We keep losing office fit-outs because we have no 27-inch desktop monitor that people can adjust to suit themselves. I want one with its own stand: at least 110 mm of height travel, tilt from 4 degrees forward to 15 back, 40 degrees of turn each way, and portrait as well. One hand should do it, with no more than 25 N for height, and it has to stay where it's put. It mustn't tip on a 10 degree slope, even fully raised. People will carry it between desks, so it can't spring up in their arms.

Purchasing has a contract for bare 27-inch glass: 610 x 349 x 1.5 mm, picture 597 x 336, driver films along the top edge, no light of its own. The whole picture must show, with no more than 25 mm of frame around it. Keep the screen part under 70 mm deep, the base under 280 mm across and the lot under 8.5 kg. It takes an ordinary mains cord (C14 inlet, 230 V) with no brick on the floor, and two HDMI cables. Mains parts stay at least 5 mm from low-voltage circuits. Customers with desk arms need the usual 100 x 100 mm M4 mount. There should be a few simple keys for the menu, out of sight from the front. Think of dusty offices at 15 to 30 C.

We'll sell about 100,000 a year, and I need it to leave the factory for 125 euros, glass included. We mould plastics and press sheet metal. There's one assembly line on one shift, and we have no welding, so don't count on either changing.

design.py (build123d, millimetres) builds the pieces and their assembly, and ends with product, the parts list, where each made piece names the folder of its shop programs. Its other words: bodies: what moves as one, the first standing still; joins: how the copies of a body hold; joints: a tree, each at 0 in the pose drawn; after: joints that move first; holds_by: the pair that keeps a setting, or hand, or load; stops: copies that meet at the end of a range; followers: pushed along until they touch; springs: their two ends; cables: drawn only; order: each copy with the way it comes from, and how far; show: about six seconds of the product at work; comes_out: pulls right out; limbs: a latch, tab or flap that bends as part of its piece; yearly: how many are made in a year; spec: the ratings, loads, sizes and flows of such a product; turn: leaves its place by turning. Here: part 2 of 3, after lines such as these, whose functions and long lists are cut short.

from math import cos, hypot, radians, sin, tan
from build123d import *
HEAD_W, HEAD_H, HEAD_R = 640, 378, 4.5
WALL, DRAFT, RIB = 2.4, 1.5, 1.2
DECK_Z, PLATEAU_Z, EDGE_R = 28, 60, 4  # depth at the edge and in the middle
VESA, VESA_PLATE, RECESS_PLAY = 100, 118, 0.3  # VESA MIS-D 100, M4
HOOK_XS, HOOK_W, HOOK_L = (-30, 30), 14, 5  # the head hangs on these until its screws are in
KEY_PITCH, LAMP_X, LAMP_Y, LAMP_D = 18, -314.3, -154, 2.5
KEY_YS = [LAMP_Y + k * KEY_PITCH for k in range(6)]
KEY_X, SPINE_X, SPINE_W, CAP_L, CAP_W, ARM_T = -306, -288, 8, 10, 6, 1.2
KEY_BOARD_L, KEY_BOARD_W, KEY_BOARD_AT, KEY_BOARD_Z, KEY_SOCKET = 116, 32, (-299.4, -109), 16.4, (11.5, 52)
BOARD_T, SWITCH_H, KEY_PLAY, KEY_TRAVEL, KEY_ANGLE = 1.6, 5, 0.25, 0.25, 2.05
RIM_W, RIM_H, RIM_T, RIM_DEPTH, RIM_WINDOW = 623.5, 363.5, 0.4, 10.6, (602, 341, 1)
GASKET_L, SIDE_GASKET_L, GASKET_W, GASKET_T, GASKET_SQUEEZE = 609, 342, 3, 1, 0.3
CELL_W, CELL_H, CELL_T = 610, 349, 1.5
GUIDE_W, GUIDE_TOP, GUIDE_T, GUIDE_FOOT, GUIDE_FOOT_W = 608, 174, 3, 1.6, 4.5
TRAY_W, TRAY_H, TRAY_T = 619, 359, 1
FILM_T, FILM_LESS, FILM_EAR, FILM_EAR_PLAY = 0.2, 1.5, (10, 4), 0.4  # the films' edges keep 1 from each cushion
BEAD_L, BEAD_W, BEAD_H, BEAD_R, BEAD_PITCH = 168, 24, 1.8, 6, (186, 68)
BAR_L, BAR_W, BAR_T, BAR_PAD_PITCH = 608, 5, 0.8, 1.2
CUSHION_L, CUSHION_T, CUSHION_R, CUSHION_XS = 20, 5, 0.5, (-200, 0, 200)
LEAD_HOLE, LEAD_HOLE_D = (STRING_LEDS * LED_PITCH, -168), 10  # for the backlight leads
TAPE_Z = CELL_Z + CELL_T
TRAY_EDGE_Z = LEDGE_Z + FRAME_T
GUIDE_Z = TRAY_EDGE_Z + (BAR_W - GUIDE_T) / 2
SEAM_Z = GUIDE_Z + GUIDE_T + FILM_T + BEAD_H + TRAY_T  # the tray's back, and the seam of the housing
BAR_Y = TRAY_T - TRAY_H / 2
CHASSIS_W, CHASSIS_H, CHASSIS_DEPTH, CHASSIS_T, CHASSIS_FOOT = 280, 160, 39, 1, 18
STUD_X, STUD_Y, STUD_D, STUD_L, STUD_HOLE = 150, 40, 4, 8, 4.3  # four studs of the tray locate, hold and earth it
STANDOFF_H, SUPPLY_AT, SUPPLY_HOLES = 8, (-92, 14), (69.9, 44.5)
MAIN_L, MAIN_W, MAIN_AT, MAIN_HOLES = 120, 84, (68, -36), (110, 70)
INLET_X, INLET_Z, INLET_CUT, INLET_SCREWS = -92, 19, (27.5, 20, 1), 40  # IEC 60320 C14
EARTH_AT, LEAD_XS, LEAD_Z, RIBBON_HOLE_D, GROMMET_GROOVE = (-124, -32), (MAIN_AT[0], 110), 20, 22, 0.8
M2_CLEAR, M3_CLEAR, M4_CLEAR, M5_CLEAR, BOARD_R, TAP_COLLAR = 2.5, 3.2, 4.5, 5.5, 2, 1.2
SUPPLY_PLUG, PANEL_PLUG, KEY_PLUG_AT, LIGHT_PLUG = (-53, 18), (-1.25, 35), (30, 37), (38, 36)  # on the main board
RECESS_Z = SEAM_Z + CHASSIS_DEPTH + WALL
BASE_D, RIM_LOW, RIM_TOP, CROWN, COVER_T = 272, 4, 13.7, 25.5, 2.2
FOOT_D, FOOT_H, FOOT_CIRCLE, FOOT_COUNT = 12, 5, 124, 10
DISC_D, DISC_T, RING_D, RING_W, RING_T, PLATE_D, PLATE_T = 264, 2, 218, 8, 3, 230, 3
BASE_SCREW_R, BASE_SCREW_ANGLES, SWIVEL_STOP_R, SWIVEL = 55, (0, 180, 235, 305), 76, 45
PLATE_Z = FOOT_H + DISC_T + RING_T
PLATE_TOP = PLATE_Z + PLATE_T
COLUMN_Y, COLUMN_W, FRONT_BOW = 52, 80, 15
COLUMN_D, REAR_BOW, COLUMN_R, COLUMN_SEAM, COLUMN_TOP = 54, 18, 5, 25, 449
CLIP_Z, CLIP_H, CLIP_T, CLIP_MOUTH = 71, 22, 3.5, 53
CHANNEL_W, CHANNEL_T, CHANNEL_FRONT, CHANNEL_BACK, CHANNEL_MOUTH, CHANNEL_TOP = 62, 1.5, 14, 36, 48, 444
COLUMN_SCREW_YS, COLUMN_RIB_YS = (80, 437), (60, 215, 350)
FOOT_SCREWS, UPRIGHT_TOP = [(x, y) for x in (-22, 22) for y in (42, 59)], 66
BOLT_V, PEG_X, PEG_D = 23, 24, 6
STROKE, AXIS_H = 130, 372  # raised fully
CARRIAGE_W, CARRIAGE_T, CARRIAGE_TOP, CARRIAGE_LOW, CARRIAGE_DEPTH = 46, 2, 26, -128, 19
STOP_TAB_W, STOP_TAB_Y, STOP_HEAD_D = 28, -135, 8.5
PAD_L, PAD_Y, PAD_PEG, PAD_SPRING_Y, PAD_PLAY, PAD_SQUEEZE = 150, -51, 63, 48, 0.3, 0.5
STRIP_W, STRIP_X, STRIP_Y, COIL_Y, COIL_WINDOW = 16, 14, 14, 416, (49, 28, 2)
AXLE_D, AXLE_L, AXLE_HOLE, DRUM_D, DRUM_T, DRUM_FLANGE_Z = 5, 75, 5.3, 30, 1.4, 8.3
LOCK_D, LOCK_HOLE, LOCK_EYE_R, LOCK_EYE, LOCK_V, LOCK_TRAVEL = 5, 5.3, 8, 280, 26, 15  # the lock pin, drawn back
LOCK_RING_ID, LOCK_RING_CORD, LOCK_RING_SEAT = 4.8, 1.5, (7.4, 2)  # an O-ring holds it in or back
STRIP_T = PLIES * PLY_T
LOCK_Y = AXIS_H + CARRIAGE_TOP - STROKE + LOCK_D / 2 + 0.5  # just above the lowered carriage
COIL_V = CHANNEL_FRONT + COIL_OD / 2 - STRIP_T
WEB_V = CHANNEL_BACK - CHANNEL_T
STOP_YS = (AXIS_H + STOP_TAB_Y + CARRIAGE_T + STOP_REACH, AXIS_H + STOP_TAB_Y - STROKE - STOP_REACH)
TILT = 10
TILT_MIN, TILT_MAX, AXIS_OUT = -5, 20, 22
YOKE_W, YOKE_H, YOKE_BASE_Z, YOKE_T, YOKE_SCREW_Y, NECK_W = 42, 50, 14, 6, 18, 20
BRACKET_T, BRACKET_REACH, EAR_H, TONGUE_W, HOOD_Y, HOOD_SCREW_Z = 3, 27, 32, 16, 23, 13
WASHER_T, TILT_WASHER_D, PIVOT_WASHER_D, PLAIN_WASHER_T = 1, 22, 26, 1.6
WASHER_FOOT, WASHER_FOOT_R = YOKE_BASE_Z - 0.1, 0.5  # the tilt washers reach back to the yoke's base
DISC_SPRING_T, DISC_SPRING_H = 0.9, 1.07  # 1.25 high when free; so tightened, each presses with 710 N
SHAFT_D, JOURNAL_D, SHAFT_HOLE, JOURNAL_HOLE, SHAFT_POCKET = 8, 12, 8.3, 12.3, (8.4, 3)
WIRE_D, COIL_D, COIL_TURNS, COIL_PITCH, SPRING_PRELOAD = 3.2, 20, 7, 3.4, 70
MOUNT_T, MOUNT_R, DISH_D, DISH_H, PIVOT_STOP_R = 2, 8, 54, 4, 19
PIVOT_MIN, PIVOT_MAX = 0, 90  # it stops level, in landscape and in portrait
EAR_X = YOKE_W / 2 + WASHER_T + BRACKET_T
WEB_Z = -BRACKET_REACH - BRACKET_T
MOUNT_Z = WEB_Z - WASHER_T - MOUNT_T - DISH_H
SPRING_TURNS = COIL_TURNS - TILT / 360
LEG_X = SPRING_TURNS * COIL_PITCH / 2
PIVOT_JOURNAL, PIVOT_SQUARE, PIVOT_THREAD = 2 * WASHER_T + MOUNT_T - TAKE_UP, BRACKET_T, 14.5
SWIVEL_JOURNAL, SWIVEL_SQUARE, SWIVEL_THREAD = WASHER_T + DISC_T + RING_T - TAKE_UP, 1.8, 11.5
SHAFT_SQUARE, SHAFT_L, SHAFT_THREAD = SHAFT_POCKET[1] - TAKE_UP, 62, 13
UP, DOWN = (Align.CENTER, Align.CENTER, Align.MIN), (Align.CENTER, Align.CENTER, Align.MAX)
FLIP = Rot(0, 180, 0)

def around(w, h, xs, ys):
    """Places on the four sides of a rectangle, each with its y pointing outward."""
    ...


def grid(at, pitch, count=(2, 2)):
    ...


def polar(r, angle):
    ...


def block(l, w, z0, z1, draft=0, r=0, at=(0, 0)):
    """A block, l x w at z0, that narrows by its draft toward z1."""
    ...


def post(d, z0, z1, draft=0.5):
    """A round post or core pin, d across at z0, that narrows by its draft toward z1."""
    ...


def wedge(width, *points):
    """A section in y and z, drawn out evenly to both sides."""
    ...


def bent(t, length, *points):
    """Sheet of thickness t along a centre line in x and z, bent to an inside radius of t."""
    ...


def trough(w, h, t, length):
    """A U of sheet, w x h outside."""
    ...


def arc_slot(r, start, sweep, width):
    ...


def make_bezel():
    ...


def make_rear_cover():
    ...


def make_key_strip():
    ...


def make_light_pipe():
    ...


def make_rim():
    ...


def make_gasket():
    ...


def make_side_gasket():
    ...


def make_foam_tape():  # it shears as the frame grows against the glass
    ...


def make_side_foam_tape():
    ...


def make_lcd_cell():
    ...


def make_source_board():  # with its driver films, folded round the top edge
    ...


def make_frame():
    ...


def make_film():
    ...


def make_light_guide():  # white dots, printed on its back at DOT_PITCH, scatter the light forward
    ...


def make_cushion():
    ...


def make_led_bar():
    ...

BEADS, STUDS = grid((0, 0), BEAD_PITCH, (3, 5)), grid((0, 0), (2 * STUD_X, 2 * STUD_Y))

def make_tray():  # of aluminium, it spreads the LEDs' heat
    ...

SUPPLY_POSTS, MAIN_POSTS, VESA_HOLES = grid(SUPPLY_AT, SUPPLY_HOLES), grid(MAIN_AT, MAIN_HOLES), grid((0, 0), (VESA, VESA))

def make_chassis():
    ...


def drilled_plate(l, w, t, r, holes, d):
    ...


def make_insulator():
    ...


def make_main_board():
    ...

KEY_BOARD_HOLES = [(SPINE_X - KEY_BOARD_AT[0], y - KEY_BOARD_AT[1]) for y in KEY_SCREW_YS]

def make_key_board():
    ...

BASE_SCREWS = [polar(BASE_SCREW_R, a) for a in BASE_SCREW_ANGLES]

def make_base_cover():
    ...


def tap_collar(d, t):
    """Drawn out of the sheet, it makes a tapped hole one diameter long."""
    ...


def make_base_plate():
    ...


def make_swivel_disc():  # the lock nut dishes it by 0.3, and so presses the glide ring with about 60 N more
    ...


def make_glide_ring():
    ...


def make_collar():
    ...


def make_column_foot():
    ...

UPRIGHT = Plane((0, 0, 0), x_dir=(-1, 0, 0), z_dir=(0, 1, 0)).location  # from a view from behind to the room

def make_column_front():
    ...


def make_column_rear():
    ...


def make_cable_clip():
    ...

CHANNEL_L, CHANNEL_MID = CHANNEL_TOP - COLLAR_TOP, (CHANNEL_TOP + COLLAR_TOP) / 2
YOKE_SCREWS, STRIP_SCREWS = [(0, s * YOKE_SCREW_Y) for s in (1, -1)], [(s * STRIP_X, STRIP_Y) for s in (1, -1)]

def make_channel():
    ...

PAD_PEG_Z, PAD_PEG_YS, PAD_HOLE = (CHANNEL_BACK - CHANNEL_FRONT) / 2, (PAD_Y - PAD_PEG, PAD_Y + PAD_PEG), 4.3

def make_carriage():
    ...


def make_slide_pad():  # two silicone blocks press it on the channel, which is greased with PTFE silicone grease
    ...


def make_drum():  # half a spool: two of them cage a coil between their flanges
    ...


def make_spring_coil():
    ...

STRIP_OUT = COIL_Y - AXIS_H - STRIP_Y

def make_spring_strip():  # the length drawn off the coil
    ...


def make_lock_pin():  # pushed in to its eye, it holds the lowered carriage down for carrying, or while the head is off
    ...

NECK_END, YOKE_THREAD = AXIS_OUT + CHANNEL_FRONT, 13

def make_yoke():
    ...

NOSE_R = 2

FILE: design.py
NOSE_CENTRES = [(y, (YOKE_BASE_Z - NOSE_R - y * sin(radians(a))) / cos(radians(a)) - WEB_Z) for y, a in ((EAR_H / 2 - NOSE_R, TILT_MAX), (NOSE_R - EAR_H / 2, TILT_MIN))]
NOSE_SLOPE = (NOSE_CENTRES[0][1] - NOSE_CENTRES[1][1]) / (EAR_H - 2 * NOSE_R)

NOSES = [(y, NOSE_CENTRES[0][1] + NOSE_R * hypot(1, NOSE_SLOPE) + NOSE_SLOPE * (y - NOSE_CENTRES[0][0])) for y in (EAR_H / 2, -EAR_H / 2)]
WEB_LEG_HOLE, WEB_LEG_D, TONGUE_LOW, HOOD_TAB = (LEG_X, COIL_D / 2 - 0.25), 3.7, -PIVOT_STOP_R - 8, 20


EAR_HOLES = {1: SHAFT_HOLE, -1: JOURNAL_HOLE}  # one ear is clamped; the other rides on the shaft's head, 1 clear of the yoke


def make_tilt_bracket():  # its noses meet the yoke at both ends of the tilt
    t = BRACKET_T
    with BuildPart() as bracket:
        with BuildSketch(Plane.YZ.offset(-EAR_X)) as ear:
            Polygon((-EAR_H / 2, 0), (EAR_H / 2, 0), *NOSES, align=None)
            fillet(ear.vertices().sort_by(Axis.Y)[2:], NOSE_R)
        extrude(amount=2 * EAR_X)
        add(trough(2 * EAR_X, 50, t, EAR_H), mode=Mode.INTERSECT)
        add(bent(t, TONGUE_W, (TONGUE_LOW, t / 2), (HOOD_Y - t / 2, t / 2), (HOOD_Y - t / 2, HOOD_TAB)), rotation=(0, 0, 90))
        with BuildSketch():
            Rectangle(SHAFT_HOLE, SHAFT_HOLE)
            with Locations(WEB_LEG_HOLE):
                Circle(WEB_LEG_D / 2)
        extrude(amount=t, mode=Mode.SUBTRACT)
        for side, d in EAR_HOLES.items():
            with Locations(Plane((side * EAR_X, 0, -WEB_Z), z_dir=(side, 0, 0))):
                Hole(d / 2, t)
        with Locations((0, -PIVOT_STOP_R), Plane((0, HOOD_Y, HOOD_SCREW_Z), z_dir=(0, -1, 0))):
            Hole(2, t)
            add(tap_collar(4, t))
    return bracket.part


HOOD_W, HOOD_H, HOOD_T = 90, 41, 2.6


def hood_shape(inset):
    with BuildPart() as shape:
        add(block(HOOD_W - 2 * inset, 120, 0, HOOD_H - inset, 1))
        fillet(shape.edges().group_by(Axis.Z)[-1].filter_by(Axis.Y), 8 - inset)
    return shape.part


def make_hinge_cover():
    with BuildPart() as hood:
        add(hood_shape(0))
        add(hood_shape(HOOD_T), mode=Mode.SUBTRACT)
        add(wedge(HOOD_W, (-WEB_Z + 1.5, 0), (-WEB_Z + 0.5, HOOD_H), (-1, HOOD_H), (-16, 0)), mode=Mode.INTERSECT)
        with GridLocations(TONGUE_W + RIB + 0.3, 0, 2, 1):  # they straddle the bracket's tab
            add(block(RIB, 14, HOOD_H - HOOD_T, HOOD_H - HOOD_T - 2.5, 1, at=(0, -WEB_Z - HOOD_SCREW_Z)))
        with Locations((0, -WEB_Z - HOOD_SCREW_Z)):
            Hole(M4_CLEAR / 2)
    return hood.part


PIVOT_SLOT = (PIVOT_STOP_R, 270 - PIVOT_MAX + 1.5, PIVOT_MAX - PIVOT_MIN - 3, 8)


def make_mounting_plate():  # VESA MIS-D 100
    with BuildPart() as plate:
        add(drilled_plate(VESA_PLATE, VESA_PLATE, MOUNT_T, MOUNT_R, VESA_HOLES, M4_CLEAR))
        with Locations(*[(x, VESA_PLATE / 2) for x in HOOK_XS]):
            add(block(HOOK_W, 2 * HOOK_L, 0, MOUNT_T, r=MOUNT_T))
        add(post(DISH_D, MOUNT_T + DISH_H, MOUNT_T, -45))
        add(post(DISH_D, DISH_H, 0, -45), mode=Mode.SUBTRACT)
        with BuildSketch():
            Circle(JOURNAL_HOLE / 2)
            add(arc_slot(*PIVOT_SLOT))
        extrude(amount=MOUNT_T + DISH_H, mode=Mode.SUBTRACT)
    return plate.part


STUD_HEAD_D, STUD_HEAD_H, SHAFT_HEAD_H, SHAFT_POINT, M8_PITCH = 20, 2.8, 5, 1, 1.25
THREAD_BLANK, SHAFT_PLAIN = SHAFT_D - 0.65 * M8_PITCH, SHAFT_L - SHAFT_THREAD - M8_PITCH


def stud(journal, square, thread):
    """Head below z = 0, then a journal, a square that keys it, and an M8 thread."""
    with BuildPart() as part:
        add(post(STUD_HEAD_D, 0, -STUD_HEAD_H, 0))
        fillet(part.edges(), 0.4)
        add(post(JOURNAL_D, 0, journal, 0))
        add(block(SHAFT_D, SHAFT_D, journal, journal + square))
        add(post(THREAD_BLANK, journal + square, journal + square + M8_PITCH, 0))
        add(post(SHAFT_D, journal + square + M8_PITCH, journal + square + thread, 0))
    return part.part


def make_pivot_stud():
    return stud(PIVOT_JOURNAL, PIVOT_SQUARE, PIVOT_THREAD)


def make_swivel_stud():
    return stud(SWIVEL_JOURNAL, SWIVEL_SQUARE, SWIVEL_THREAD)


def make_tilt_shaft():
    with BuildPart() as shaft:
        add(post(JOURNAL_D, 0, -SHAFT_HEAD_H, 0))
        fillet(shaft.edges(), 0.4)
        add(block(SHAFT_D, SHAFT_D, 0, SHAFT_SQUARE))
        add(post(SHAFT_D, SHAFT_SQUARE, SHAFT_PLAIN, 0))
        add(post(THREAD_BLANK, SHAFT_PLAIN, SHAFT_L, 0))
        add(post(SHAFT_D, SHAFT_L - SHAFT_THREAD, SHAFT_L, 0))
        chamfer(shaft.edges().group_by(Axis.Z)[-1], SHAFT_POINT)
    return shaft.part


REAR_LEG, FRONT_LEG = YOKE_BASE_Z + YOKE_T - 0.5, -WEB_Z


def make_torsion_spring():  # wound about z; 41 N mm a degree carry the head's 3.2 N m when it is upright
    with BuildPart() as spring:
        with BuildLine() as path:
            coil = Helix(COIL_PITCH, SPRING_TURNS * COIL_PITCH, COIL_D / 2, lefthand=True)
        with BuildSketch(Plane(coil @ 0, z_dir=coil % 0)):
            Circle(WIRE_D / 2)
        sweep(is_frenet=True)
        for end, length in ((0, -REAR_LEG), (1, FRONT_LEG)):
            way = Vector((coil % end).X, (coil % end).Y, 0).normalized()
            with Locations(Plane(coil @ end - way * (0.3 if end else -0.3), z_dir=way)):
                add(post(WIRE_D - 0.02, 0, length, 0))
    return spring.part


def make_washer(bore, outside, t):
    with BuildPart() as washer:
        with BuildSketch():
            Circle(outside / 2)
            Circle(bore / 2, mode=Mode.SUBTRACT)
        extrude(amount=t)
    return washer.part


def make_tilt_washer():  # its foot keys it to the yoke, so that the ear slips on the bronze and leaves disc springs and nut at rest
    with BuildPart() as washer:
        with BuildSketch() as outline:
            Circle(TILT_WASHER_D / 2)
            Rectangle(WASHER_FOOT, TILT_WASHER_D, align=(Align.MAX, Align.CENTER))
            fillet(outline.vertices().group_by(Axis.X)[0], WASHER_FOOT_R)
            Circle(SHAFT_HOLE / 2, mode=Mode.SUBTRACT)
        extrude(amount=WASHER_T)
    return washer.part


def make_pivot_washer():
    return make_washer(JOURNAL_HOLE, PIVOT_WASHER_D, WASHER_T)


# ---------------------------------------------------------------- bought parts

def make_screw(d, length, head_d, head_h, socket=False):
    with BuildPart() as screw:
        Cylinder(head_d / 2, head_h, align=UP)
        fillet(screw.edges().group_by(Axis.Z)[-1], head_h * (0.1 if socket else 0.55))
        with BuildSketch(Plane.XY.offset(head_h)):
            if socket:
                RegularPolygon(0.4 * d, 6, major_radius=False)
            else:
                Rectangle(d, 0.2 * d)
                Rectangle(0.2 * d, d)
        extrude(amount=-0.55 * head_h, mode=Mode.SUBTRACT)
        Cylinder(d / 2, length, align=DOWN)
        chamfer(screw.edges().group_by(Axis.Z)[0], 0.12 * d)
    return screw.part

def make_inlet_screw():
    with BuildPart() as screw:
        add(post(6.7, 0, -1.85, 45))
        Cylinder(1.5, 6, align=DOWN)
        with BuildSketch():
            RegularPolygon(1, 6, major_radius=False)
        extrude(amount=-1.3, mode=Mode.SUBTRACT)
    return screw.part


def make_lock_nut(d, flats, hexagon, h):
    with BuildPart() as nut:
        with BuildSketch():
            RegularPolygon(flats / 2, 6, major_radius=False)
        extrude(amount=hexagon)
        add(post(0.94 * flats, hexagon, h, 20))
        Hole(d / 2)
    return nut.part


def make_flange_nut():
    with BuildPart() as nut:
        with BuildSketch():
            RegularPolygon(3.5, 6, major_radius=False)
        extrude(amount=4.6)
        add(post(10, 0, 0.8, 0))
        add(post(10, 0.8, 1.4, 68))
        Hole(STUD_D / 2)
    return nut.part


BOLT_WAIST, BOLT_L = 8, 20


def make_column_bolt():  # its ring lies folded round the head
    with BuildPart() as bolt:
        add(post(15, 0, 4.5, 0))
        with Locations((0, 0, 2.5)):
            Torus(9.5, 1)
            Cylinder(1, 19, rotation=(0, 90, 0))
        add(post(4.6, 0, -BOLT_WAIST, 0))
        add(post(6, -BOLT_WAIST, -BOLT_L, 0))
        chamfer(bolt.edges().group_by(Axis.Z)[0], 0.7)
    return bolt.part


def make_clinch_nut(d, shank, body, h):
    return make_washer(d, body, h) + make_washer(d, shank, -0.9)


def make_disc_spring():  # drawn as tightened
    with BuildPart() as disc:
        with BuildSketch(Plane.XZ):
            Polygon((8, 0), (8, DISC_SPRING_T), (4.1, DISC_SPRING_H), (4.1, DISC_SPRING_H - DISC_SPRING_T), align=None)
        revolve(axis=Axis.Z)
    return disc.part


def make_grommet(hole):
    with BuildPart() as grommet:
        with Locations((0, 0, 0), (0, 0, -GROMMET_GROOVE - 1)):
            Cylinder(hole / 2 + 2, 1, align=UP)
        fillet(grommet.edges(), 0.4)
        Cylinder(hole / 2, GROMMET_GROOVE, align=DOWN)
        Hole(hole / 2 - 1.5)
    return grommet.part


def make_switch_body():
    with BuildPart() as body:
        Box(6, 6, 3.5, align=UP)
        with GridLocations(0, 4.5, 1, 2):
            Box(9, 0.7, 0.3, align=UP)
        add(post(3.7, 2.2, 3.5, 0), mode=Mode.SUBTRACT)
    return body.part


def make_switch_button():
    return post(3.5, 2.2 + KEY_TRAVEL, SWITCH_H, 0)


SUPPLY_PIN_X, PIN_PITCH, PIN_TOP = 34.5, 3.96, 11

def make_power_supply():
    with BuildPart() as supply:
        add(drilled_plate(76.2, 50.8, BOARD_T, 1, grid((0, 0), SUPPLY_HOLES), M3_CLEAR))
        add(block(15, 28, BOARD_T, 22, at=(8, 2)))  # transformer
        add(block(21, 15, BOARD_T, 25, at=(8, 2)))
        add(block(10, 12, BOARD_T, 18, at=(-20, -10)))  # filter choke
        for d, h, at in ((13, 23.5, (-12, 10)), (8.4, 19, (24, 8.6)), (8.4, 19, (24, -8.6))):
            with Locations(at):
                add(post(d, BOARD_T, h, 0))
        with GridLocations(2 * SUPPLY_PIN_X, 0, 2, 1):  # mains and output plugs
            add(block(6, 12, BOARD_T, 4.6))
            with GridLocations(0, 2 * PIN_PITCH, 1, 2):
                add(block(1.1, 1.1, 4.6, PIN_TOP))
    return supply.part


INLET_PINS, INLET_TAB_END = [(-7, -2), (7, -2), (0, 2)], -24


def make_mains_inlet():
    with BuildPart() as inlet:
        with BuildSketch():
            RectangleRounded(31, 24, 2)
            with GridLocations(INLET_SCREWS, 0, 2, 1):
                Circle(5)
            Rectangle(INLET_SCREWS, 10)
        extrude(amount=3)
        add(block(INLET_CUT[0] - 0.4, INLET_CUT[1] - 0.4, 0, -16, r=2.3))
        with BuildSketch(Plane.XY.offset(3)):
            Polygon((-12.3, -8.3), (12.3, -8.3), (12.3, 3.3), (7.3, 8.3), (-7.3, 8.3), (-12.3, 3.3), align=None)
        extrude(amount=-16.5, mode=Mode.SUBTRACT)
        with Locations(*INLET_PINS):
            add(block(2, 4, -14, 1.5))
            add(block(0.8, 4.8, -16, INLET_TAB_END))
        with Locations((-INLET_SCREWS / 2, 0, 3), (INLET_SCREWS / 2, 0, 3)):
            CounterSinkHole(1.7, 3.35, counter_sink_angle=90)
    return inlet.part


def make_ring_terminal():
    with BuildPart() as terminal:
        add(make_washer(4.3, 8, 0.75))
        add(block(5, 2.8, 0, 0.75, at=(5.5, 0)))
        with Locations(Plane((7, 0, 1.65), z_dir=(1, 0, 0))):
            add(make_washer(1.8, 4.3, 10))
    return terminal.part


# ---------------------------------------------------------------- places

COLUMN = Pos(0, COLUMN_Y, 0) * UPRIGHT
SLIDER = COLUMN * Pos(0, AXIS_H, 0)
AXIS = SLIDER * Pos(0, 0, -AXIS_OUT)
HINGE = AXIS * Rot(TILT, 0, 0)
HEAD = HINGE * Pos(0, 0, MOUNT_Z - RECESS_Z)
TRAY = HEAD * Pos(0, 0, SEAM_Z) * FLIP
CHASSIS = HEAD * Pos(0, 0, SEAM_Z + CHASSIS_DEPTH) * FLIP
INLET = CHASSIS * Pos(INLET_X, -CHASSIS_H / 2, INLET_Z) * Rot(90, 0, 0)
SUPPLY, MAIN = CHASSIS * Pos(*SUPPLY_AT, STANDOFF_H), CHASSIS * Pos(*MAIN_AT, STANDOFF_H)
EARTH = CHASSIS * Pos(*EARTH_AT, CHASSIS_T)
LED_BAR = TRAY * Pos(0, BAR_Y, SEAM_Z - GUIDE_Z - GUIDE_T / 2) * Rot(-90, 0, 0)
KEY_BOARD = HEAD * Pos(*KEY_BOARD_AT, KEY_BOARD_Z)
SWITCHES = [HEAD * Pos(KEY_X, y, KEY_BOARD_Z + BOARD_T) for y in KEY_YS]
SIDES = (Rot(0, 90, 0), Rot(0, -90, 0))
SHAFT = AXIS * SIDES[0]
SPRING = AXIS * Plane((-LEG_X, 0, 0), x_dir=(0, 1, 0), z_dir=(1, 0, 0)).location
BUMPERS = [SLIDER * Pos(0, STOP_TAB_Y + y, CHANNEL_FRONT + CARRIAGE_DEPTH - CUSHION_T / 2) * Rot(a, 0, 0) for y, a in ((CARRIAGE_T, -90), (0, 90))]
GROMMETS = [CHASSIS * Pos(x, (CHASSIS_H - CHASSIS_T + GROMMET_GROOVE) / 2, LEAD_Z) * Rot(-90, 0, 0) for x in LEAD_XS]
PADS = [SLIDER * Pos(0, PAD_Y, CHANNEL_FRONT + PAD_PEG_Z) * side * Pos(0, 0, CARRIAGE_W / 2) for side in SIDES]
SPOOLS = [COLUMN * Pos(0, COIL_Y, COIL_V) * side * Pos(0, 0, STRIP_X) for side in SIDES]
STRIPS = [SLIDER * Pos(*at, CHANNEL_FRONT) for at in STRIP_SCREWS]
CLAMPS = [SHAFT * Pos(0, 0, EAR_X + WASHER_T), HINGE * Pos(0, 0, -BRACKET_REACH)]  # greased, the tilt slips at 1.4 N m and the pivot at 1.7
STACK_TOPS = [clamp * Pos(0, 0, 2 * DISC_SPRING_H) for clamp in CLAMPS]
DISCS = [place for clamp, top in zip(CLAMPS, STACK_TOPS) for place in (clamp, top * FLIP)]
GASKETS, TAPES = ([HEAD * Pos(0, 0, z) * place for place in around(GASKET_L - GASKET_W, SIDE_GASKET_L + GASKET_W, (0,), (0,))] for z in (WALL + RIM_T, TAPE_Z))
LOCK = COLUMN * Pos(0, LOCK_Y, 0)

if __name__ == "__main__":
    film, cushion, pivot_washer, tilt_washer, disc_spring = make_film(), make_cushion(), make_pivot_washer(), make_tilt_washer(), make_disc_spring()
    m4x8, lock_nut = make_screw(4, 8, 8, 3.1), make_lock_nut(8, 13, 6.8, 9.2)
    assembly = Compound(children=[
        Pos(0, 0, FOOT_H) * make_swivel_disc(),  # Swivel disc-1
        *[Pos(*polar(FOOT_CIRCLE, 360 / FOOT_COUNT * (k + 0.5)), FOOT_H) * post(FOOT_D, 0, -FOOT_H, 11) for k in range(FOOT_COUNT)],  # Rubber foot
        Pos(0, 0, FOOT_H + DISC_T) * make_glide_ring(),  # Glide ring-1
        Pos(0, 0, PLATE_Z) * make_base_plate(),  # Base plate-1
        Pos(0, 0, FOOT_H - WASHER_T) * make_swivel_stud(),  # Swivel stud-1
        Pos(0, 0, FOOT_H - WASHER_T) * pivot_washer,  # Swivel washer-1
        Pos(0, 0, PLATE_TOP) * lock_nut,  # Swivel nut-1
        Pos(0, -SWIVEL_STOP_R, PLATE_Z) * FLIP * make_screw(5, 6, STOP_HEAD_D, 5, True),  # Swivel stop-1
        Pos(0, 0, 0) * make_base_cover(),  # Base cover-1
        *[Pos(*at, PLATE_Z) * FLIP * make_screw(2.9, 9.5, 5.5, 2.4) for at in BASE_SCREWS],  # Base screw
        Pos(0, COLUMN_Y, 0) * make_collar(),  # Collar-1
        Pos(0, COLUMN_Y, 0) * make_column_foot(),  # Column foot-1
        Pos(0, COLUMN_Y + BOLT_V, PLATE_Z) * FLIP * make_column_bolt(),  # Column bolt-1
        COLUMN * Pos(0, CHANNEL_MID, CHANNEL_BACK) * FLIP * make_channel(),  # Channel-1
        *[COLUMN * Pos(*at, CHANNEL_BACK) * m4x8 for at in FOOT_SCREWS],  # Foot screw
        *[COLUMN * Pos(0, y, WEB_V) * FLIP * make_screw(5, 10, STOP_HEAD_D, 5, True) for y in STOP_YS],  # Lift stop
        *[COLUMN * Pos(0, y, CHANNEL_BACK) * make_lock_nut(5, 8, 4.7, 6.2) for y in STOP_YS],  # Stop nut
        COLUMN * Pos(0, COIL_Y, COIL_V) * SIDES[0] * Pos(0, 0, -AXLE_L / 2) * post(AXLE_D, 0, AXLE_L, 0),  # Axle-1
        COLUMN * Pos(0, COIL_Y, COIL_V) * SIDES[0] * Pos(0, 0, -4) * make_washer(AXLE_HOLE, 10, 8),  # Drum spacer-1
        *[place * half * make_drum() for place in SPOOLS for half in (Pos(), FLIP)],  # Drum
        *[place * Pos(0, 0, -STRIP_W / 2) * make_spring_coil() for place in SPOOLS],  # Spring coil
        *[place * make_spring_strip() for place in STRIPS],  # Spring strip
        COLUMN * make_column_front(),  # Column front-1
        COLUMN * make_column_rear(),  # Column rear-1
        *[COLUMN * Pos(0, y, CHANNEL_BACK + COVER_T) * make_screw(4.2, 13, 8, 3.5) for y in COLUMN_SCREW_YS],  # Column screw
        LOCK * Pos(0, 0, CHANNEL_BACK + LOCK_RING_SEAT[1] / 2) * Torus((LOCK_RING_ID + LOCK_RING_CORD) / 2, LOCK_RING_CORD / 2),  # Lock ring-1
        LOCK * Pos(0, 0, LOCK_V) * make_lock_pin(),  # Lock pin-1
        Pos(0, COLUMN_Y, CLIP_Z) * make_cable_clip(),  # Cable clip-1
        SLIDER * Pos(0, 0, CHANNEL_FRONT) * make_carriage(),  # Carriage-1
        *[place * Pos(0, 0, PAD_PLAY) * make_slide_pad() for place in PADS],  # Slide pad
        *[place * Pos(0, s * PAD_SPRING_Y) * Rot(0, 0, 90) * cushion for place in PADS for s in (1, -1)],  # Pad spring
        *[place * cushion for place in BUMPERS],  # Bumper
        *[place * Pos(0, 0, -STRIP_T) * FLIP * make_screw(3, 4, 5.6, 2.4) for place in STRIPS],  # Strip screw
        AXIS * make_yoke(),  # Yoke-1
        *[AXIS * Pos(*at, NECK_END + CARRIAGE_T) * make_screw(5, 12, 9.5, 3.7) for at in YOKE_SCREWS],  # Yoke screw
        SPRING * make_torsion_spring(),  # Torsion spring-1
        AXIS * SIDES[0] * Pos(0, 0, -14) * make_washer(8.4, 15, 28),  # Spring sleeve-1
        HINGE * Pos(0, 0, WEB_Z) * make_tilt_bracket(),  # Tilt bracket-1
        SHAFT * Pos(0, 0, -YOKE_W / 2) * make_tilt_shaft(),  # Tilt shaft-1
        *[SHAFT * Pos(0, 0, z) * tilt_washer for z in (YOKE_W / 2, EAR_X)],  # Tilt washer
        HINGE * Pos(0, 0, MOUNT_Z + DISH_H - WASHER_T) * make_pivot_stud(),  # Pivot stud-1
        *[HINGE * Pos(0, 0, z) * pivot_washer for z in (MOUNT_Z + DISH_H - WASHER_T, WEB_Z - WASHER_T)],  # Pivot washer
        *[place * disc_spring for place in DISCS],  # Disc spring
        *[place * make_washer(8.4, 16, PLAIN_WASHER_T) for place in STACK_TOPS],  # Plain washer
        *[place * Pos(0, 0, PLAIN_WASHER_T) * lock_nut for place in STACK_TOPS],  # Lock nut
        HINGE * Pos(0, -PIVOT_STOP_R, WEB_Z) * FLIP * make_screw(4, 5, 7, 4, True),  # Pivot stop-1
        HINGE * Pos(0, HOOD_Y + HOOD_T - HOOD_H, 0) * Rot(-90, 0, 0) * make_hinge_cover(),  # Hinge cover-1
        HINGE * Pos(0, HOOD_Y + HOOD_T, WEB_Z + HOOD_SCREW_Z) * Rot(-90, 0, 0) * make_screw(4, 6, 8, 3.1),  # Cover screw-1
        HINGE * Pos(0, 0, MOUNT_Z) * make_mounting_plate(),  # Mounting plate-1
        *[HINGE * Pos(*at, MOUNT_Z + MOUNT_T) * m4x8 for at in VESA_HOLES],  # Mounting screw
        HEAD * make_bezel(),  # Bezel-1
        HEAD * Pos(LAMP_X, LAMP_Y) * make_light_pipe(),  # Light pipe-1
        HEAD * make_rear_cover(),  # Rear cover-1
        HEAD * make_key_strip(),  # Key strip-1
        KEY_BOARD * make_key_board(),  # Key board-1
        *[place * make_switch_body() for place in SWITCHES],  # Switch body
        *[place * make_switch_button() for place in SWITCHES],  # Switch button
        *[KEY_BOARD * Pos(*at) * FLIP * make_screw(2.2, 6.5, 4.2, 1.8) for at in KEY_BOARD_HOLES],  # Key screw
        HEAD * Pos(0, 0, WALL) * make_rim(),  # Rim-1
        *[place * make_gasket() for place in GASKETS[:2]],  # Gasket
        *[place * make_side_gasket() for place in GASKETS[2:]],  # Side gasket
        HEAD * make_lcd_cell(),  # LCD cell-1
        HEAD * make_source_board(),  # Source board-1
        *[place * make_foam_tape() for place in TAPES[:2]],  # Foam tape
        *[place * make_side_foam_tape() for place in TAPES[2:]],  # Side foam tape
        HEAD * make_frame(),  # Frame-1
        *[HEAD * Pos(0, 0, GUIDE_Z - k * FILM_T) * film for k in (1, 3)],  # Diffuser
        HEAD * Pos(0, 0, GUIDE_Z - 2 * FILM_T) * film,  # Prism film-1
        HEAD * Pos(0, 0, GUIDE_Z) * make_light_guide(),  # Light guide-1
        HEAD * Pos(0, 0, GUIDE_Z + GUIDE_T) * film,  # Reflector-1
        *[HEAD * place * Pos(0, -TRAY_T - CUSHION_T / 2, TRAY_EDGE_Z + 0.1) * cushion for place in around(TRAY_W, TRAY_H, CUSHION_XS, (0,)) if place.position.Y >= 0],  # Cushion
        LED_BAR * make_led_bar(),  # LED bar-1
        TRAY * make_tray(),  # Tray-1
        CHASSIS * make_chassis(),  # Chassis-1
        *[TRAY * Pos(*at, TRAY_T) * FLIP * post(STUD_D, 0, STUD_L, 0) for at in STUDS],  # Tray stud
        *[TRAY * Pos(*at, -CHASSIS_T) * FLIP * make_flange_nut() for at in STUDS],  # Chassis nut
        TRAY * Pos(*LEAD_HOLE, (TRAY_T + GROMMET_GROOVE) / 2) * make_grommet(LEAD_HOLE_D),  # Grommet-1
        *[place * make_grommet(RIBBON_HOLE_D) for place in GROMMETS],  # Wide grommet
        *[CHASSIS * Pos(*at, CHASSIS_T) * make_clinch_nut(4, 5.4, 7.9, 2) for at in VESA_HOLES],  # Clinch nut
        CHASSIS * Pos(*EARTH_AT) * FLIP * make_clinch_nut(4, 5.4, 7.9, 2),  # Clinch nut-5
        *[CHASSIS * Pos(*at) * make_washer(3, 4.2, STANDOFF_H) for at in SUPPLY_POSTS + MAIN_POSTS],  # Standoff
        CHASSIS * Pos(*SUPPLY_AT, CHASSIS_T) * make_insulator(),  # Insulator-1
        SUPPLY * make_power_supply(),  # Power supply-1
        MAIN * make_main_board(),  # Main board-1
        *[CHASSIS * Pos(*at, STANDOFF_H + BOARD_T) * make_screw(3, 6, 5.6, 2.4) for at in SUPPLY_POSTS + MAIN_POSTS],  # Board screw
        INLET * make_mains_inlet(),  # Mains inlet-1
        *[INLET * Pos(s * INLET_SCREWS / 2, 0, -CHASSIS_T) * FLIP * make_clinch_nut(3, 4.2, 6.3, 1.5) for s in (-1, 1)],  # Inlet nut
        *[INLET * Pos(s * INLET_SCREWS / 2, 0, 3) * make_inlet_screw() for s in (-1, 1)],  # Inlet screw
        EARTH * make_washer(4.3, 8, 0.8),  # Toothed washer-1

        EARTH * Pos(0, 0, 0.8) * make_ring_terminal(),  # Earth terminal-1
        EARTH * Pos(0, 0, 1.55) * make_screw(4, 5, 8, 3.1),  # Earth screw-1
    ])


# ---------------------------------------------------------------- product

def point(frame, x=0, y=0, z=0):
    return list((frame * Pos(x, y, z)).position)


def way(frame, x, y, z):
    return list((frame * Pos(x, y, z)).position - frame.position)


def copies(name, count, first=1):
    return [f"{name}-{k}" for k in range(first, first + count)]


def put(names, source=None, travel=30):
    step = {"put": [names] if isinstance(names, str) else names}
    return step | {"from": source, "travel": travel} if source else step


def made(folder, material, finish, **more):
    return {"folder": folder, "material": material, "finish": finish, **more}


def bought(name, material, finish, grams, **more):
    return {"bought": name, "material": material, "finish": finish, "grams": grams, **more}


def thread(d, pitch, start, end, male=False):
    return {"male": male, "d": d, "pitch": pitch, "from": list(start), "to": list(end)}


def lead(d, colour, *points):
    """A lead inside the head, through (frame, place, direction) points."""
    return {"d": d, "finish": colour, "through": [["head", point(frame, *at), way(frame, *along)] for frame, at, along in points]}


ABOVE, BELOW, BEHIND, BEFORE, LEFT, RIGHT = [0, 0, 1], [0, 0, -1], [0, 1, 0], [0, -1, 0], [-1, 0, 0], [1, 0, 0]
REAR, FRONT, TOP, BOTTOM = way(HEAD, 0, 0, 1), way(HEAD, 0, 0, -1), way(HEAD, 0, 1, 0), way(HEAD, 0, -1, 0)
MATT, GALVANISED, PLATED = "#1b1b1d matt plastic", "galvanised steel DX51D", "zinc steel"
STRONG = "structural steel S355"  # as its cold-forming strip, S355MC
CELL_UNIT, SPRING_UNIT = "LCD open cell 27 inch, 2560 x 1440, with source board, 5 V 3 W", "constant-force spring, two plies of 0.25 x 16 x 300 on a 24 mm coil, 25.5 N"
SWITCH_UNIT = "tactile switch 6 x 6 x 5, surface mount, 1.6 N"
KEYS = range(1, len(KEY_YS) + 1)
FOAM_STRIPS = copies("Gasket", 2) + copies("Side gasket", 2)

TAPE_STRIPS = copies("Foam tape", 2) + copies("Side foam tape", 2)
KEY_ROOT = SPINE_X - SPINE_W / 2
X, Y, Z, BACK_X, BACK_Y, BACK_Z = (1, 0, 0), (0, 1, 0), (0, 0, 1), (-1, 0, 0), (0, -1, 0), (0, 0, -1)
LEADS = [  # outside the chassis they are taped to the tray
    # live, neutral and earth, on insulated push-on receptacles; the earth lead is green and yellow
    *[lead(2.2, colour, (INLET, (*pin, INLET_TAB_END), BACK_Z), (SUPPLY, (s * 3 - SUPPLY_PIN_X, -22, 20 + s * 2), Y), (SUPPLY, (-SUPPLY_PIN_X, s * PIN_PITCH, PIN_TOP), BACK_Z))
      for colour, pin, s in zip(("brown plastic", "blue plastic"), INLET_PINS, (-1, 1))],
    lead(2.2, "green plastic", (INLET, (*INLET_PINS[2], INLET_TAB_END), BACK_Z), (EARTH, (32, -6, 9), (0, 1, -1)), (EARTH, (17, 0, 2.45), BACK_X)),
    # 12 V
    *[lead(1.8, colour, (SUPPLY, (SUPPLY_PIN_X, (2 * k - 1) * PIN_PITCH, PIN_TOP), Z), (CHASSIS, (-22, 6 * k - 5, 31), X),
           (MAIN, (SUPPLY_PLUG[0], SUPPLY_PLUG[1] + k * PIN_PITCH, PIN_TOP), BACK_Z)) for k, colour in enumerate(("red plastic", "black plastic"))],
    # backlight: a return for each string, and their common plus
    *[lead(0.8, "pink plastic" if k == 2 else "white plastic", (MAIN, (LIGHT_PLUG[0] + 4 + 2 * k, LIGHT_PLUG[1], 7.6), Z), (CHASSIS, (LEAD_XS[1] + k, CHASSIS_H / 2, LEAD_Z - 1.2), Y),
           (TRAY, (180 + k, 70, -8), BACK_Y), (TRAY, (175 + k, -80, -4), BACK_Y), (TRAY, (LEAD_HOLE[0] + k, LEAD_HOLE[1] + 8, -2.5), BACK_Y),
           (TRAY, (LEAD_HOLE[0] + k, LEAD_HOLE[1] - 3.5, TRAY_T + BEAD_H - 0.45), BACK_Y), (LED_BAR, (LEAD_HOLE[0] + k * BAR_PAD_PITCH, 0, BAR_T + 0.6), BACK_Y)) for k in range(-2, 3)],
    # keys
    *[lead(0.8, "grey plastic", (MAIN, (KEY_PLUG_AT[0] + k, KEY_PLUG_AT[1] + 2.6, 3), Y), (CHASSIS, (LEAD_XS[1] + k, CHASSIS_H / 2, LEAD_Z + 1), Y),
           (TRAY, (200 - k, 70, -8), BACK_Y), (KEY_BOARD, (KEY_SOCKET[0] + 2.6, KEY_SOCKET[1] - k, 3), BACK_X)) for k in (-1.5, -0.5, 0.5, 1.5)],
    *[lead(1, "white plastic", (MAIN, (PANEL_PLUG[0] + k, PANEL_PLUG[1] + 4.4, 2.6), Y), (CHASSIS, (LEAD_XS[0] + k, CHASSIS_H / 2, LEAD_Z), Y),
           (TRAY, (LEAD_XS[0] + k, CELL_H / 2 - 15, -1), Y)) for k in range(-7, 8, 2)],
]

product = {
    "name": "27-inch monitor on a height-adjustable stand",
    "yearly": 100000,
    "pieces": {
        "Bezel": made("bezel", "ABS V0", "#0a0a0b gloss plastic"),
        "Rear cover": made("rear_cover", "ABS V0", MATT),
        "Key strip": made("key_strip", "ABS", MATT),
        "Light pipe": made("light_pipe", "PC", "clear"),
        "Rim": made("rim", GALVANISED, PLATED),
        "Gasket": made("gasket", "foam", "black foam"),
        "Side gasket": made("side_gasket", "foam", "black foam"),
        "Foam tape": made("foam_tape", "foam", "black foam"),
        "Side foam tape": made("side_foam_tape", "foam", "black foam"),
        "Frame": made("frame", "PC", "white plastic"),
        "Diffuser": made("film", "PET", "white plastic"),
        "Prism film": made("film", "PET", "clear"),  # cut from a web with fine prisms
        "Reflector": made("film", "PET", "white plastic"),
        "Light guide": made("light_guide", "acrylic", "clear"),
        "Cushion": made("cushion", "silicone", "grey rubber"),
        "LED bar": made("led_bar", "FR4", "white circuit board"),
        "Tray": made("tray", "aluminium 5052-H32", "aluminium"),
        "Chassis": made("chassis", GALVANISED, PLATED),
        "Insulator": made("insulator", "PET", "black plastic"),
        "Main board": made("main_board", "FR4", "green circuit board"),
        "Key board": made("key_board", "FR4", "green circuit board"),
        "Swivel disc": made("swivel_disc", GALVANISED, PLATED),
        "Glide ring": made("glide_ring", "acetal (POM)", "white plastic"),
        "Base plate": made("base_plate", STRONG, PLATED),
        "Base cover": made("base_cover", "ABS", MATT),
        "Collar": made("collar", "ABS", MATT),
        "Column foot": made("column_foot", "aluminium A380", "aluminium"),
        "Channel": made("channel", STRONG, PLATED),
        "Column front": made("column_front", "ABS", MATT),
        "Column rear": made("column_rear", "ABS", MATT),
        "Cable clip": made("cable_clip", "ABS", MATT),
        "Carriage": made("carriage", STRONG, PLATED),
        "Slide pad": made("slide_pad", "acetal (POM)", "white plastic"),
        "Pad spring": made("cushion", "silicone", "grey rubber"),
        "Bumper": made("bumper", "rubber NBR", "black rubber"),
        "Drum": made("drum", "acetal (POM)", "white plastic"),
        "Lock pin": made("lock_pin", "cold-heading steel C10C", PLATED),
        "Yoke": made("yoke", "aluminium A380", "aluminium"),
        "Tilt bracket": made("tilt_bracket", STRONG, PLATED),
        "Hinge cover": made("hinge_cover", "ABS", MATT),
        "Mounting plate": made("mounting_plate", STRONG, "black paint"),
        "Torsion spring": made("torsion_spring", "spring steel", "blackened steel"),
        "Tilt washer": made("tilt_washer", "phosphor bronze", "bronze"),
        "Pivot washer": made("pivot_washer", "phosphor bronze", "bronze"),
        "Swivel washer": made("pivot_washer", "phosphor bronze", "bronze"),
        "Tilt shaft": made("tilt_shaft", "cold-heading steel C10C", PLATED, threads=[thread(8, M8_PITCH, (0, 0, SHAFT_L - SHAFT_THREAD), (0, 0, SHAFT_L), True)]),
        "Pivot stud": made("pivot_stud", "cold-heading steel C10C", PLATED),
        "Swivel stud": made("swivel_stud", "cold-heading steel C10C", PLATED),
        "LCD cell": bought(CELL_UNIT, "glass", "#2b2c2b matt paint", 790),  # its face is a matt polariser
        "Source board": bought(CELL_UNIT, "circuit board", "green circuit board", 20),
        "Power supply": bought("open frame power supply 230 V to 12 V, 3.75 A, 45 W, with mains fuse", "circuit board", "green circuit board", 90),
        "Mains inlet": bought("IEC appliance inlet C14, 10 A, screwed, 4.8 mm tabs", "pa6", "black plastic", 12),
        "Earth terminal": bought("insulated ring terminal for M4, 1 mm2", "copper, tinned", "tin", 0.6),
        "Toothed washer": bought("toothed lock washer DIN 6798 A 4.3", "spring steel", PLATED, 0.2),
        "Switch body": bought(SWITCH_UNIT, "pa6", "black plastic", 0.25),
        "Switch button": bought(SWITCH_UNIT, "pom", "grey plastic", 0.03),
        "Spring coil": bought(SPRING_UNIT, "stainless spring steel 301", "stainless steel", 17),
        "Spring strip": bought(SPRING_UNIT, "stainless spring steel 301", "stainless steel", 2, flexible=True),
        "Disc spring": bought("disc spring DIN 2093 A, 16 x 8.2 x 0.9, 1010 N", "spring steel 51CrV4", "blackened steel", 1),
        "Spring sleeve": bought("round spacer M8 x 28, bore 8.4, outside 15, nylon", "pa6", "black plastic", 4),
        "Drum spacer": bought("round spacer M5 x 8, bore 5.3, outside 10, nylon", "pa6", "black plastic", 0.5),
        "Column bolt": bought("captive thumb screw M6 x 20 with a folding ring", "steel", PLATED, 11, threads=[thread(6, 1, (0, 0, -BOLT_WAIST), (0, 0, -BOLT_L), True)]),
        "Chassis nut": bought("serrated flange nut M4, class 8, zinc plated", "steel, class 8", PLATED, 1.5, threads=[thread(4, 0.7, (0, 0, 0), (0, 0, 4.6))]),
        "Grommet": bought("flat rubber grommet for a 10 mm hole, 10 x 7, 0.8 mm panel", "rubber", "black rubber", 0.3),
        "Wide grommet": bought("flat rubber grommet for a 22 mm hole, 22 x 19, 0.8 mm panel", "rubber", "black rubber", 0.7),
        **{name: {"bought": size} for name, size in {  # the stand's machine screws come with a locking patch
            "Rubber foot": "FOOT 12x5", "Plain washer": "ISO7089 M8", "Swivel nut": "ISO7040 M8", "Lock nut": "ISO7040 M8", "Axle": "ISO2338 5x75",
            "Lock ring": "ORING 4.8x1.5", "Tray stud": "STUD M4x8", "Lift stop": "ISO4762 M5x10", "Stop nut": "ISO7040 M5", "Swivel stop": "ISO4762 M5x6", "Pivot stop": "ISO4762 M4x5",
            "Base screw": "TAPPING 2.9x9.5", "Column screw": "TAPPING 4.2x13", "Key screw": "TAPPING 2.2x6.5", "Foot screw": "ISO7045 M4x8", "Strip screw": "ISO7045 M3x4",
            "Cover screw": "ISO7045 M4x6", "Board screw": "ISO7045 M3x6", "Yoke screw": "ISO7045 M5x12", "Mounting screw": "ISO7045 M4x8",
            "Earth screw": "ISO7045 M4x5", "Inlet screw": "ISO10642 M3x6", "Clinch nut": "CLINCH M4", "Inlet nut": "CLINCH M3", "Standoff": "STANDOFF M3x8"}.items()},
    },
    "bodies": {
        "desk": ["Swivel disc-1", *copies("Rubber foot", FOOT_COUNT)],
        "stand": ["Glide ring-1", "Base plate-1", "Swivel stud-1", "Swivel washer-1", "Swivel nut-1", "Swivel stop-1", "Base cover-1", *copies("Base screw", 4),
                  "Collar-1", "Column foot-1", "Column bolt-1", "Channel-1", *copies("Foot screw", 4), *copies("Lift stop", 2), *copies("Stop nut", 2),
                  "Axle-1", "Drum spacer-1", *copies("Drum", 4), *copies("Spring coil", 2),  # drums and coils turn on the axle as the strips run out
                  "Column front-1", "Column rear-1", *copies("Column screw", 2), "Lock ring-1", "Cable clip-1"],
        "pin": ["Lock pin-1"],
        "carriage": ["Carriage-1", *copies("Slide pad", 2), *copies("Pad spring", 4), *copies("Bumper", 2), *copies("Strip screw", 2), *copies("Spring strip", 2),
                     "Yoke-1", *copies("Yoke screw", 2), "Torsion spring-1", "Spring sleeve-1", "Tilt shaft-1", *copies("Disc spring", 2), "Plain washer-1", "Lock nut-1",
                     *copies("Tilt washer", 2)],
        "bracket": ["Tilt bracket-1", "Pivot stud-1", *copies("Disc spring", 2, 3), "Plain washer-2", "Lock nut-2", *copies("Pivot washer", 2),
                    "Pivot stop-1", "Hinge cover-1", "Cover screw-1"],  # the pivot's washers slip on either face
        "head": ["Mounting plate-1", *copies("Mounting screw", 4), "Bezel-1", "Light pipe-1", "Rear cover-1", "Key strip-1", "Key board-1", *copies("Switch body", 6),
                 *copies("Key screw", 3), "Rim-1", *FOAM_STRIPS, "LCD cell-1", "Source board-1", *TAPE_STRIPS, "Frame-1", *copies("Diffuser", 2), "Prism film-1", "Light guide-1",
                 "Reflector-1", *copies("Cushion", 5), "LED bar-1", "Tray-1", "Chassis-1", *copies("Clinch nut", 5), *copies("Standoff", 8), "Insulator-1",
                 "Power supply-1", "Main board-1", *copies("Board screw", 8), "Mains inlet-1", *copies("Inlet nut", 2), *copies("Inlet screw", 2),
                 "Toothed washer-1", "Earth terminal-1", "Earth screw-1", "Grommet-1", *copies("Wide grommet", 2), *copies("Tray stud", 4), *copies("Chassis nut", 4)],
        **{f"button {k}": [f"Switch button-{k}"] for k in KEYS},
    },
    "joins": [
        ["Cable clip-1", "Column rear-1", "snap"], ["Rear cover-1", "Bezel-1", "snap"], ["Frame-1", "Tray-1", "snap"], ["Rim-1", "Frame-1", "snap"],
        *[[name, "Chassis-1", "press"] for name in copies("Clinch nut", 5) + copies("Inlet nut", 2) + copies("Standoff", 8)],  # clinched: the sheet flows into their undercuts
        *[[name, "Tray-1", "press"] for name in copies("Tray stud", 4)],
        *[[name, "Key board-1", "solder"] for name in copies("Switch body", 6)],
        ["Light pipe-1", "Bezel-1", "glue"],
        # self-adhesive pieces and double-sided tape
        *[[name, "Swivel disc-1", "glue"] for name in copies("Rubber foot", FOOT_COUNT)],
        *[[name, "Carriage-1", "glue"] for name in copies("Pad spring", 4) + copies("Bumper", 2)],
        *[[name, "Tray-1", "glue"] for name in ["Source board-1", *copies("Cushion", 5)]],
        *[[name, "Rim-1", "glue"] for name in FOAM_STRIPS], ["Insulator-1", "Chassis-1", "glue"],
        *[[name, face, "glue"] for name in TAPE_STRIPS for face in ("Frame-1", "LCD cell-1")],
        ["LED bar-1", "Tray-1", "glue"],  # thermal tape
    ],
    "joints": [
        {"name": "swivel", "type": "hinge", "on": "desk", "moves": "stand", "at": [0, 0, PLATE_Z], "axis": ABOVE, "range": [-SWIVEL, SWIVEL],
         "holds_by": ["Glide ring-1", "Swivel disc-1"]},
        {"name": "lift", "type": "slide", "on": "stand", "moves": "carriage", "at": point(SLIDER, 0, PAD_Y, COLUMN_SEAM), "axis": ABOVE, "range": [-STROKE, 0],
         "holds_by": ["Slide pad-1", "Channel-1"]},
        {"name": "lock", "type": "slide", "on": "stand", "moves": "pin", "at": point(LOCK, 0, 0, CHANNEL_BACK), "axis": BEHIND, "range": [-LOCK_TRAVEL, COLUMN_D - LOCK_V],
         "after": {"lift": -STROKE}, "comes_out": True, "holds_by": ["Lock ring-1", "Lock pin-1"]},
        {"name": "tilt", "type": "hinge", "on": "carriage", "moves": "bracket", "at": point(AXIS), "axis": LEFT, "range": [TILT_MIN - TILT, TILT_MAX - TILT],
         "holds_by": ["Tilt washer-1", "Tilt bracket-1"]},
        {"name": "pivot", "type": "hinge", "on": "bracket", "moves": "head", "at": point(HINGE, 0, 0, WEB_Z), "axis": REAR, "range": [PIVOT_MIN, PIVOT_MAX],
         "after": {"tilt": TILT_MAX - TILT}, "holds_by": ["Pivot washer-2", "Mounting plate-1"]},
        *[{"name": f"switch {k}", "type": "slide", "on": "head", "moves": f"button {k}", "at": point(place, 0, 0, SWITCH_H), "axis": FRONT, "range": [0, KEY_TRAVEL]}
          for k, place in zip(KEYS, SWITCHES)],
    ],
    "limbs": [{"name": f"key {k}", "of": "Key strip-1", "box": [[KEY_X - CAP_L, y - CAP_W, KEY_BOARD_Z], [KEY_ROOT - 0.5, y + CAP_W, DECK_Z + 2]],
               "at": point(HEAD, KEY_ROOT - 0.5, y, DECK_Z - WALL - ARM_T / 2), "axis": BOTTOM, "range": [0, KEY_ANGLE]} for k, y in zip(KEYS, KEY_YS)],
    "followers": [{"joint": f"switch {k}", "between": [f"Switch button-{k}", f"key {k}"], "toward": -1} for k in KEYS],
    "stops": [
        *[{"joint": "swivel", "at": s * SWIVEL, "between": ["Swivel stop-1", "Swivel disc-1"]} for s in (-1, 1)],
        {"joint": "lift", "at": 0, "between": ["Bumper-1", "Lift stop-1"]}, {"joint": "lift", "at": -STROKE, "between": ["Bumper-2", "Lift stop-2"]},
        {"joint": "lock", "at": -LOCK_TRAVEL, "between": ["Lock pin-1", "Column rear-1"]},
        *[{"joint": "tilt", "at": a - TILT, "between": ["Tilt bracket-1", "Yoke-1"]} for a in (TILT_MIN, TILT_MAX)],
        *[{"joint": "pivot", "at": a, "between": ["Mounting plate-1", "Pivot stop-1"]} for a in (PIVOT_MIN, PIVOT_MAX)],
    ],
    "springs": [  # the strips run off their coils and don't stretch; no spring returns its joint, each only carries the weight
        *[{"copy": f"Spring strip-{k + 1}", "from": ["stand", point(place, 0, STRIP_OUT)], "to": ["carriage", point(place)]} for k, place in enumerate(STRIPS)],
        {"copy": "Torsion spring-1", "from": ["carriage", point(AXIS, -LEG_X, COIL_D / 2, REAR_LEG)], "to": ["bracket", point(HINGE, LEG_X, COIL_D / 2, -FRONT_LEG)]},
    ],
    "cables": LEADS,
    "spec": {"size": [HEAD_W, BASE_D, None], "grams": 8000, "volts": 230, "watts": 35, "mates": [["Chassis-1", "VESA 100"], ["Mounting plate-1", "VESA 100"]]},
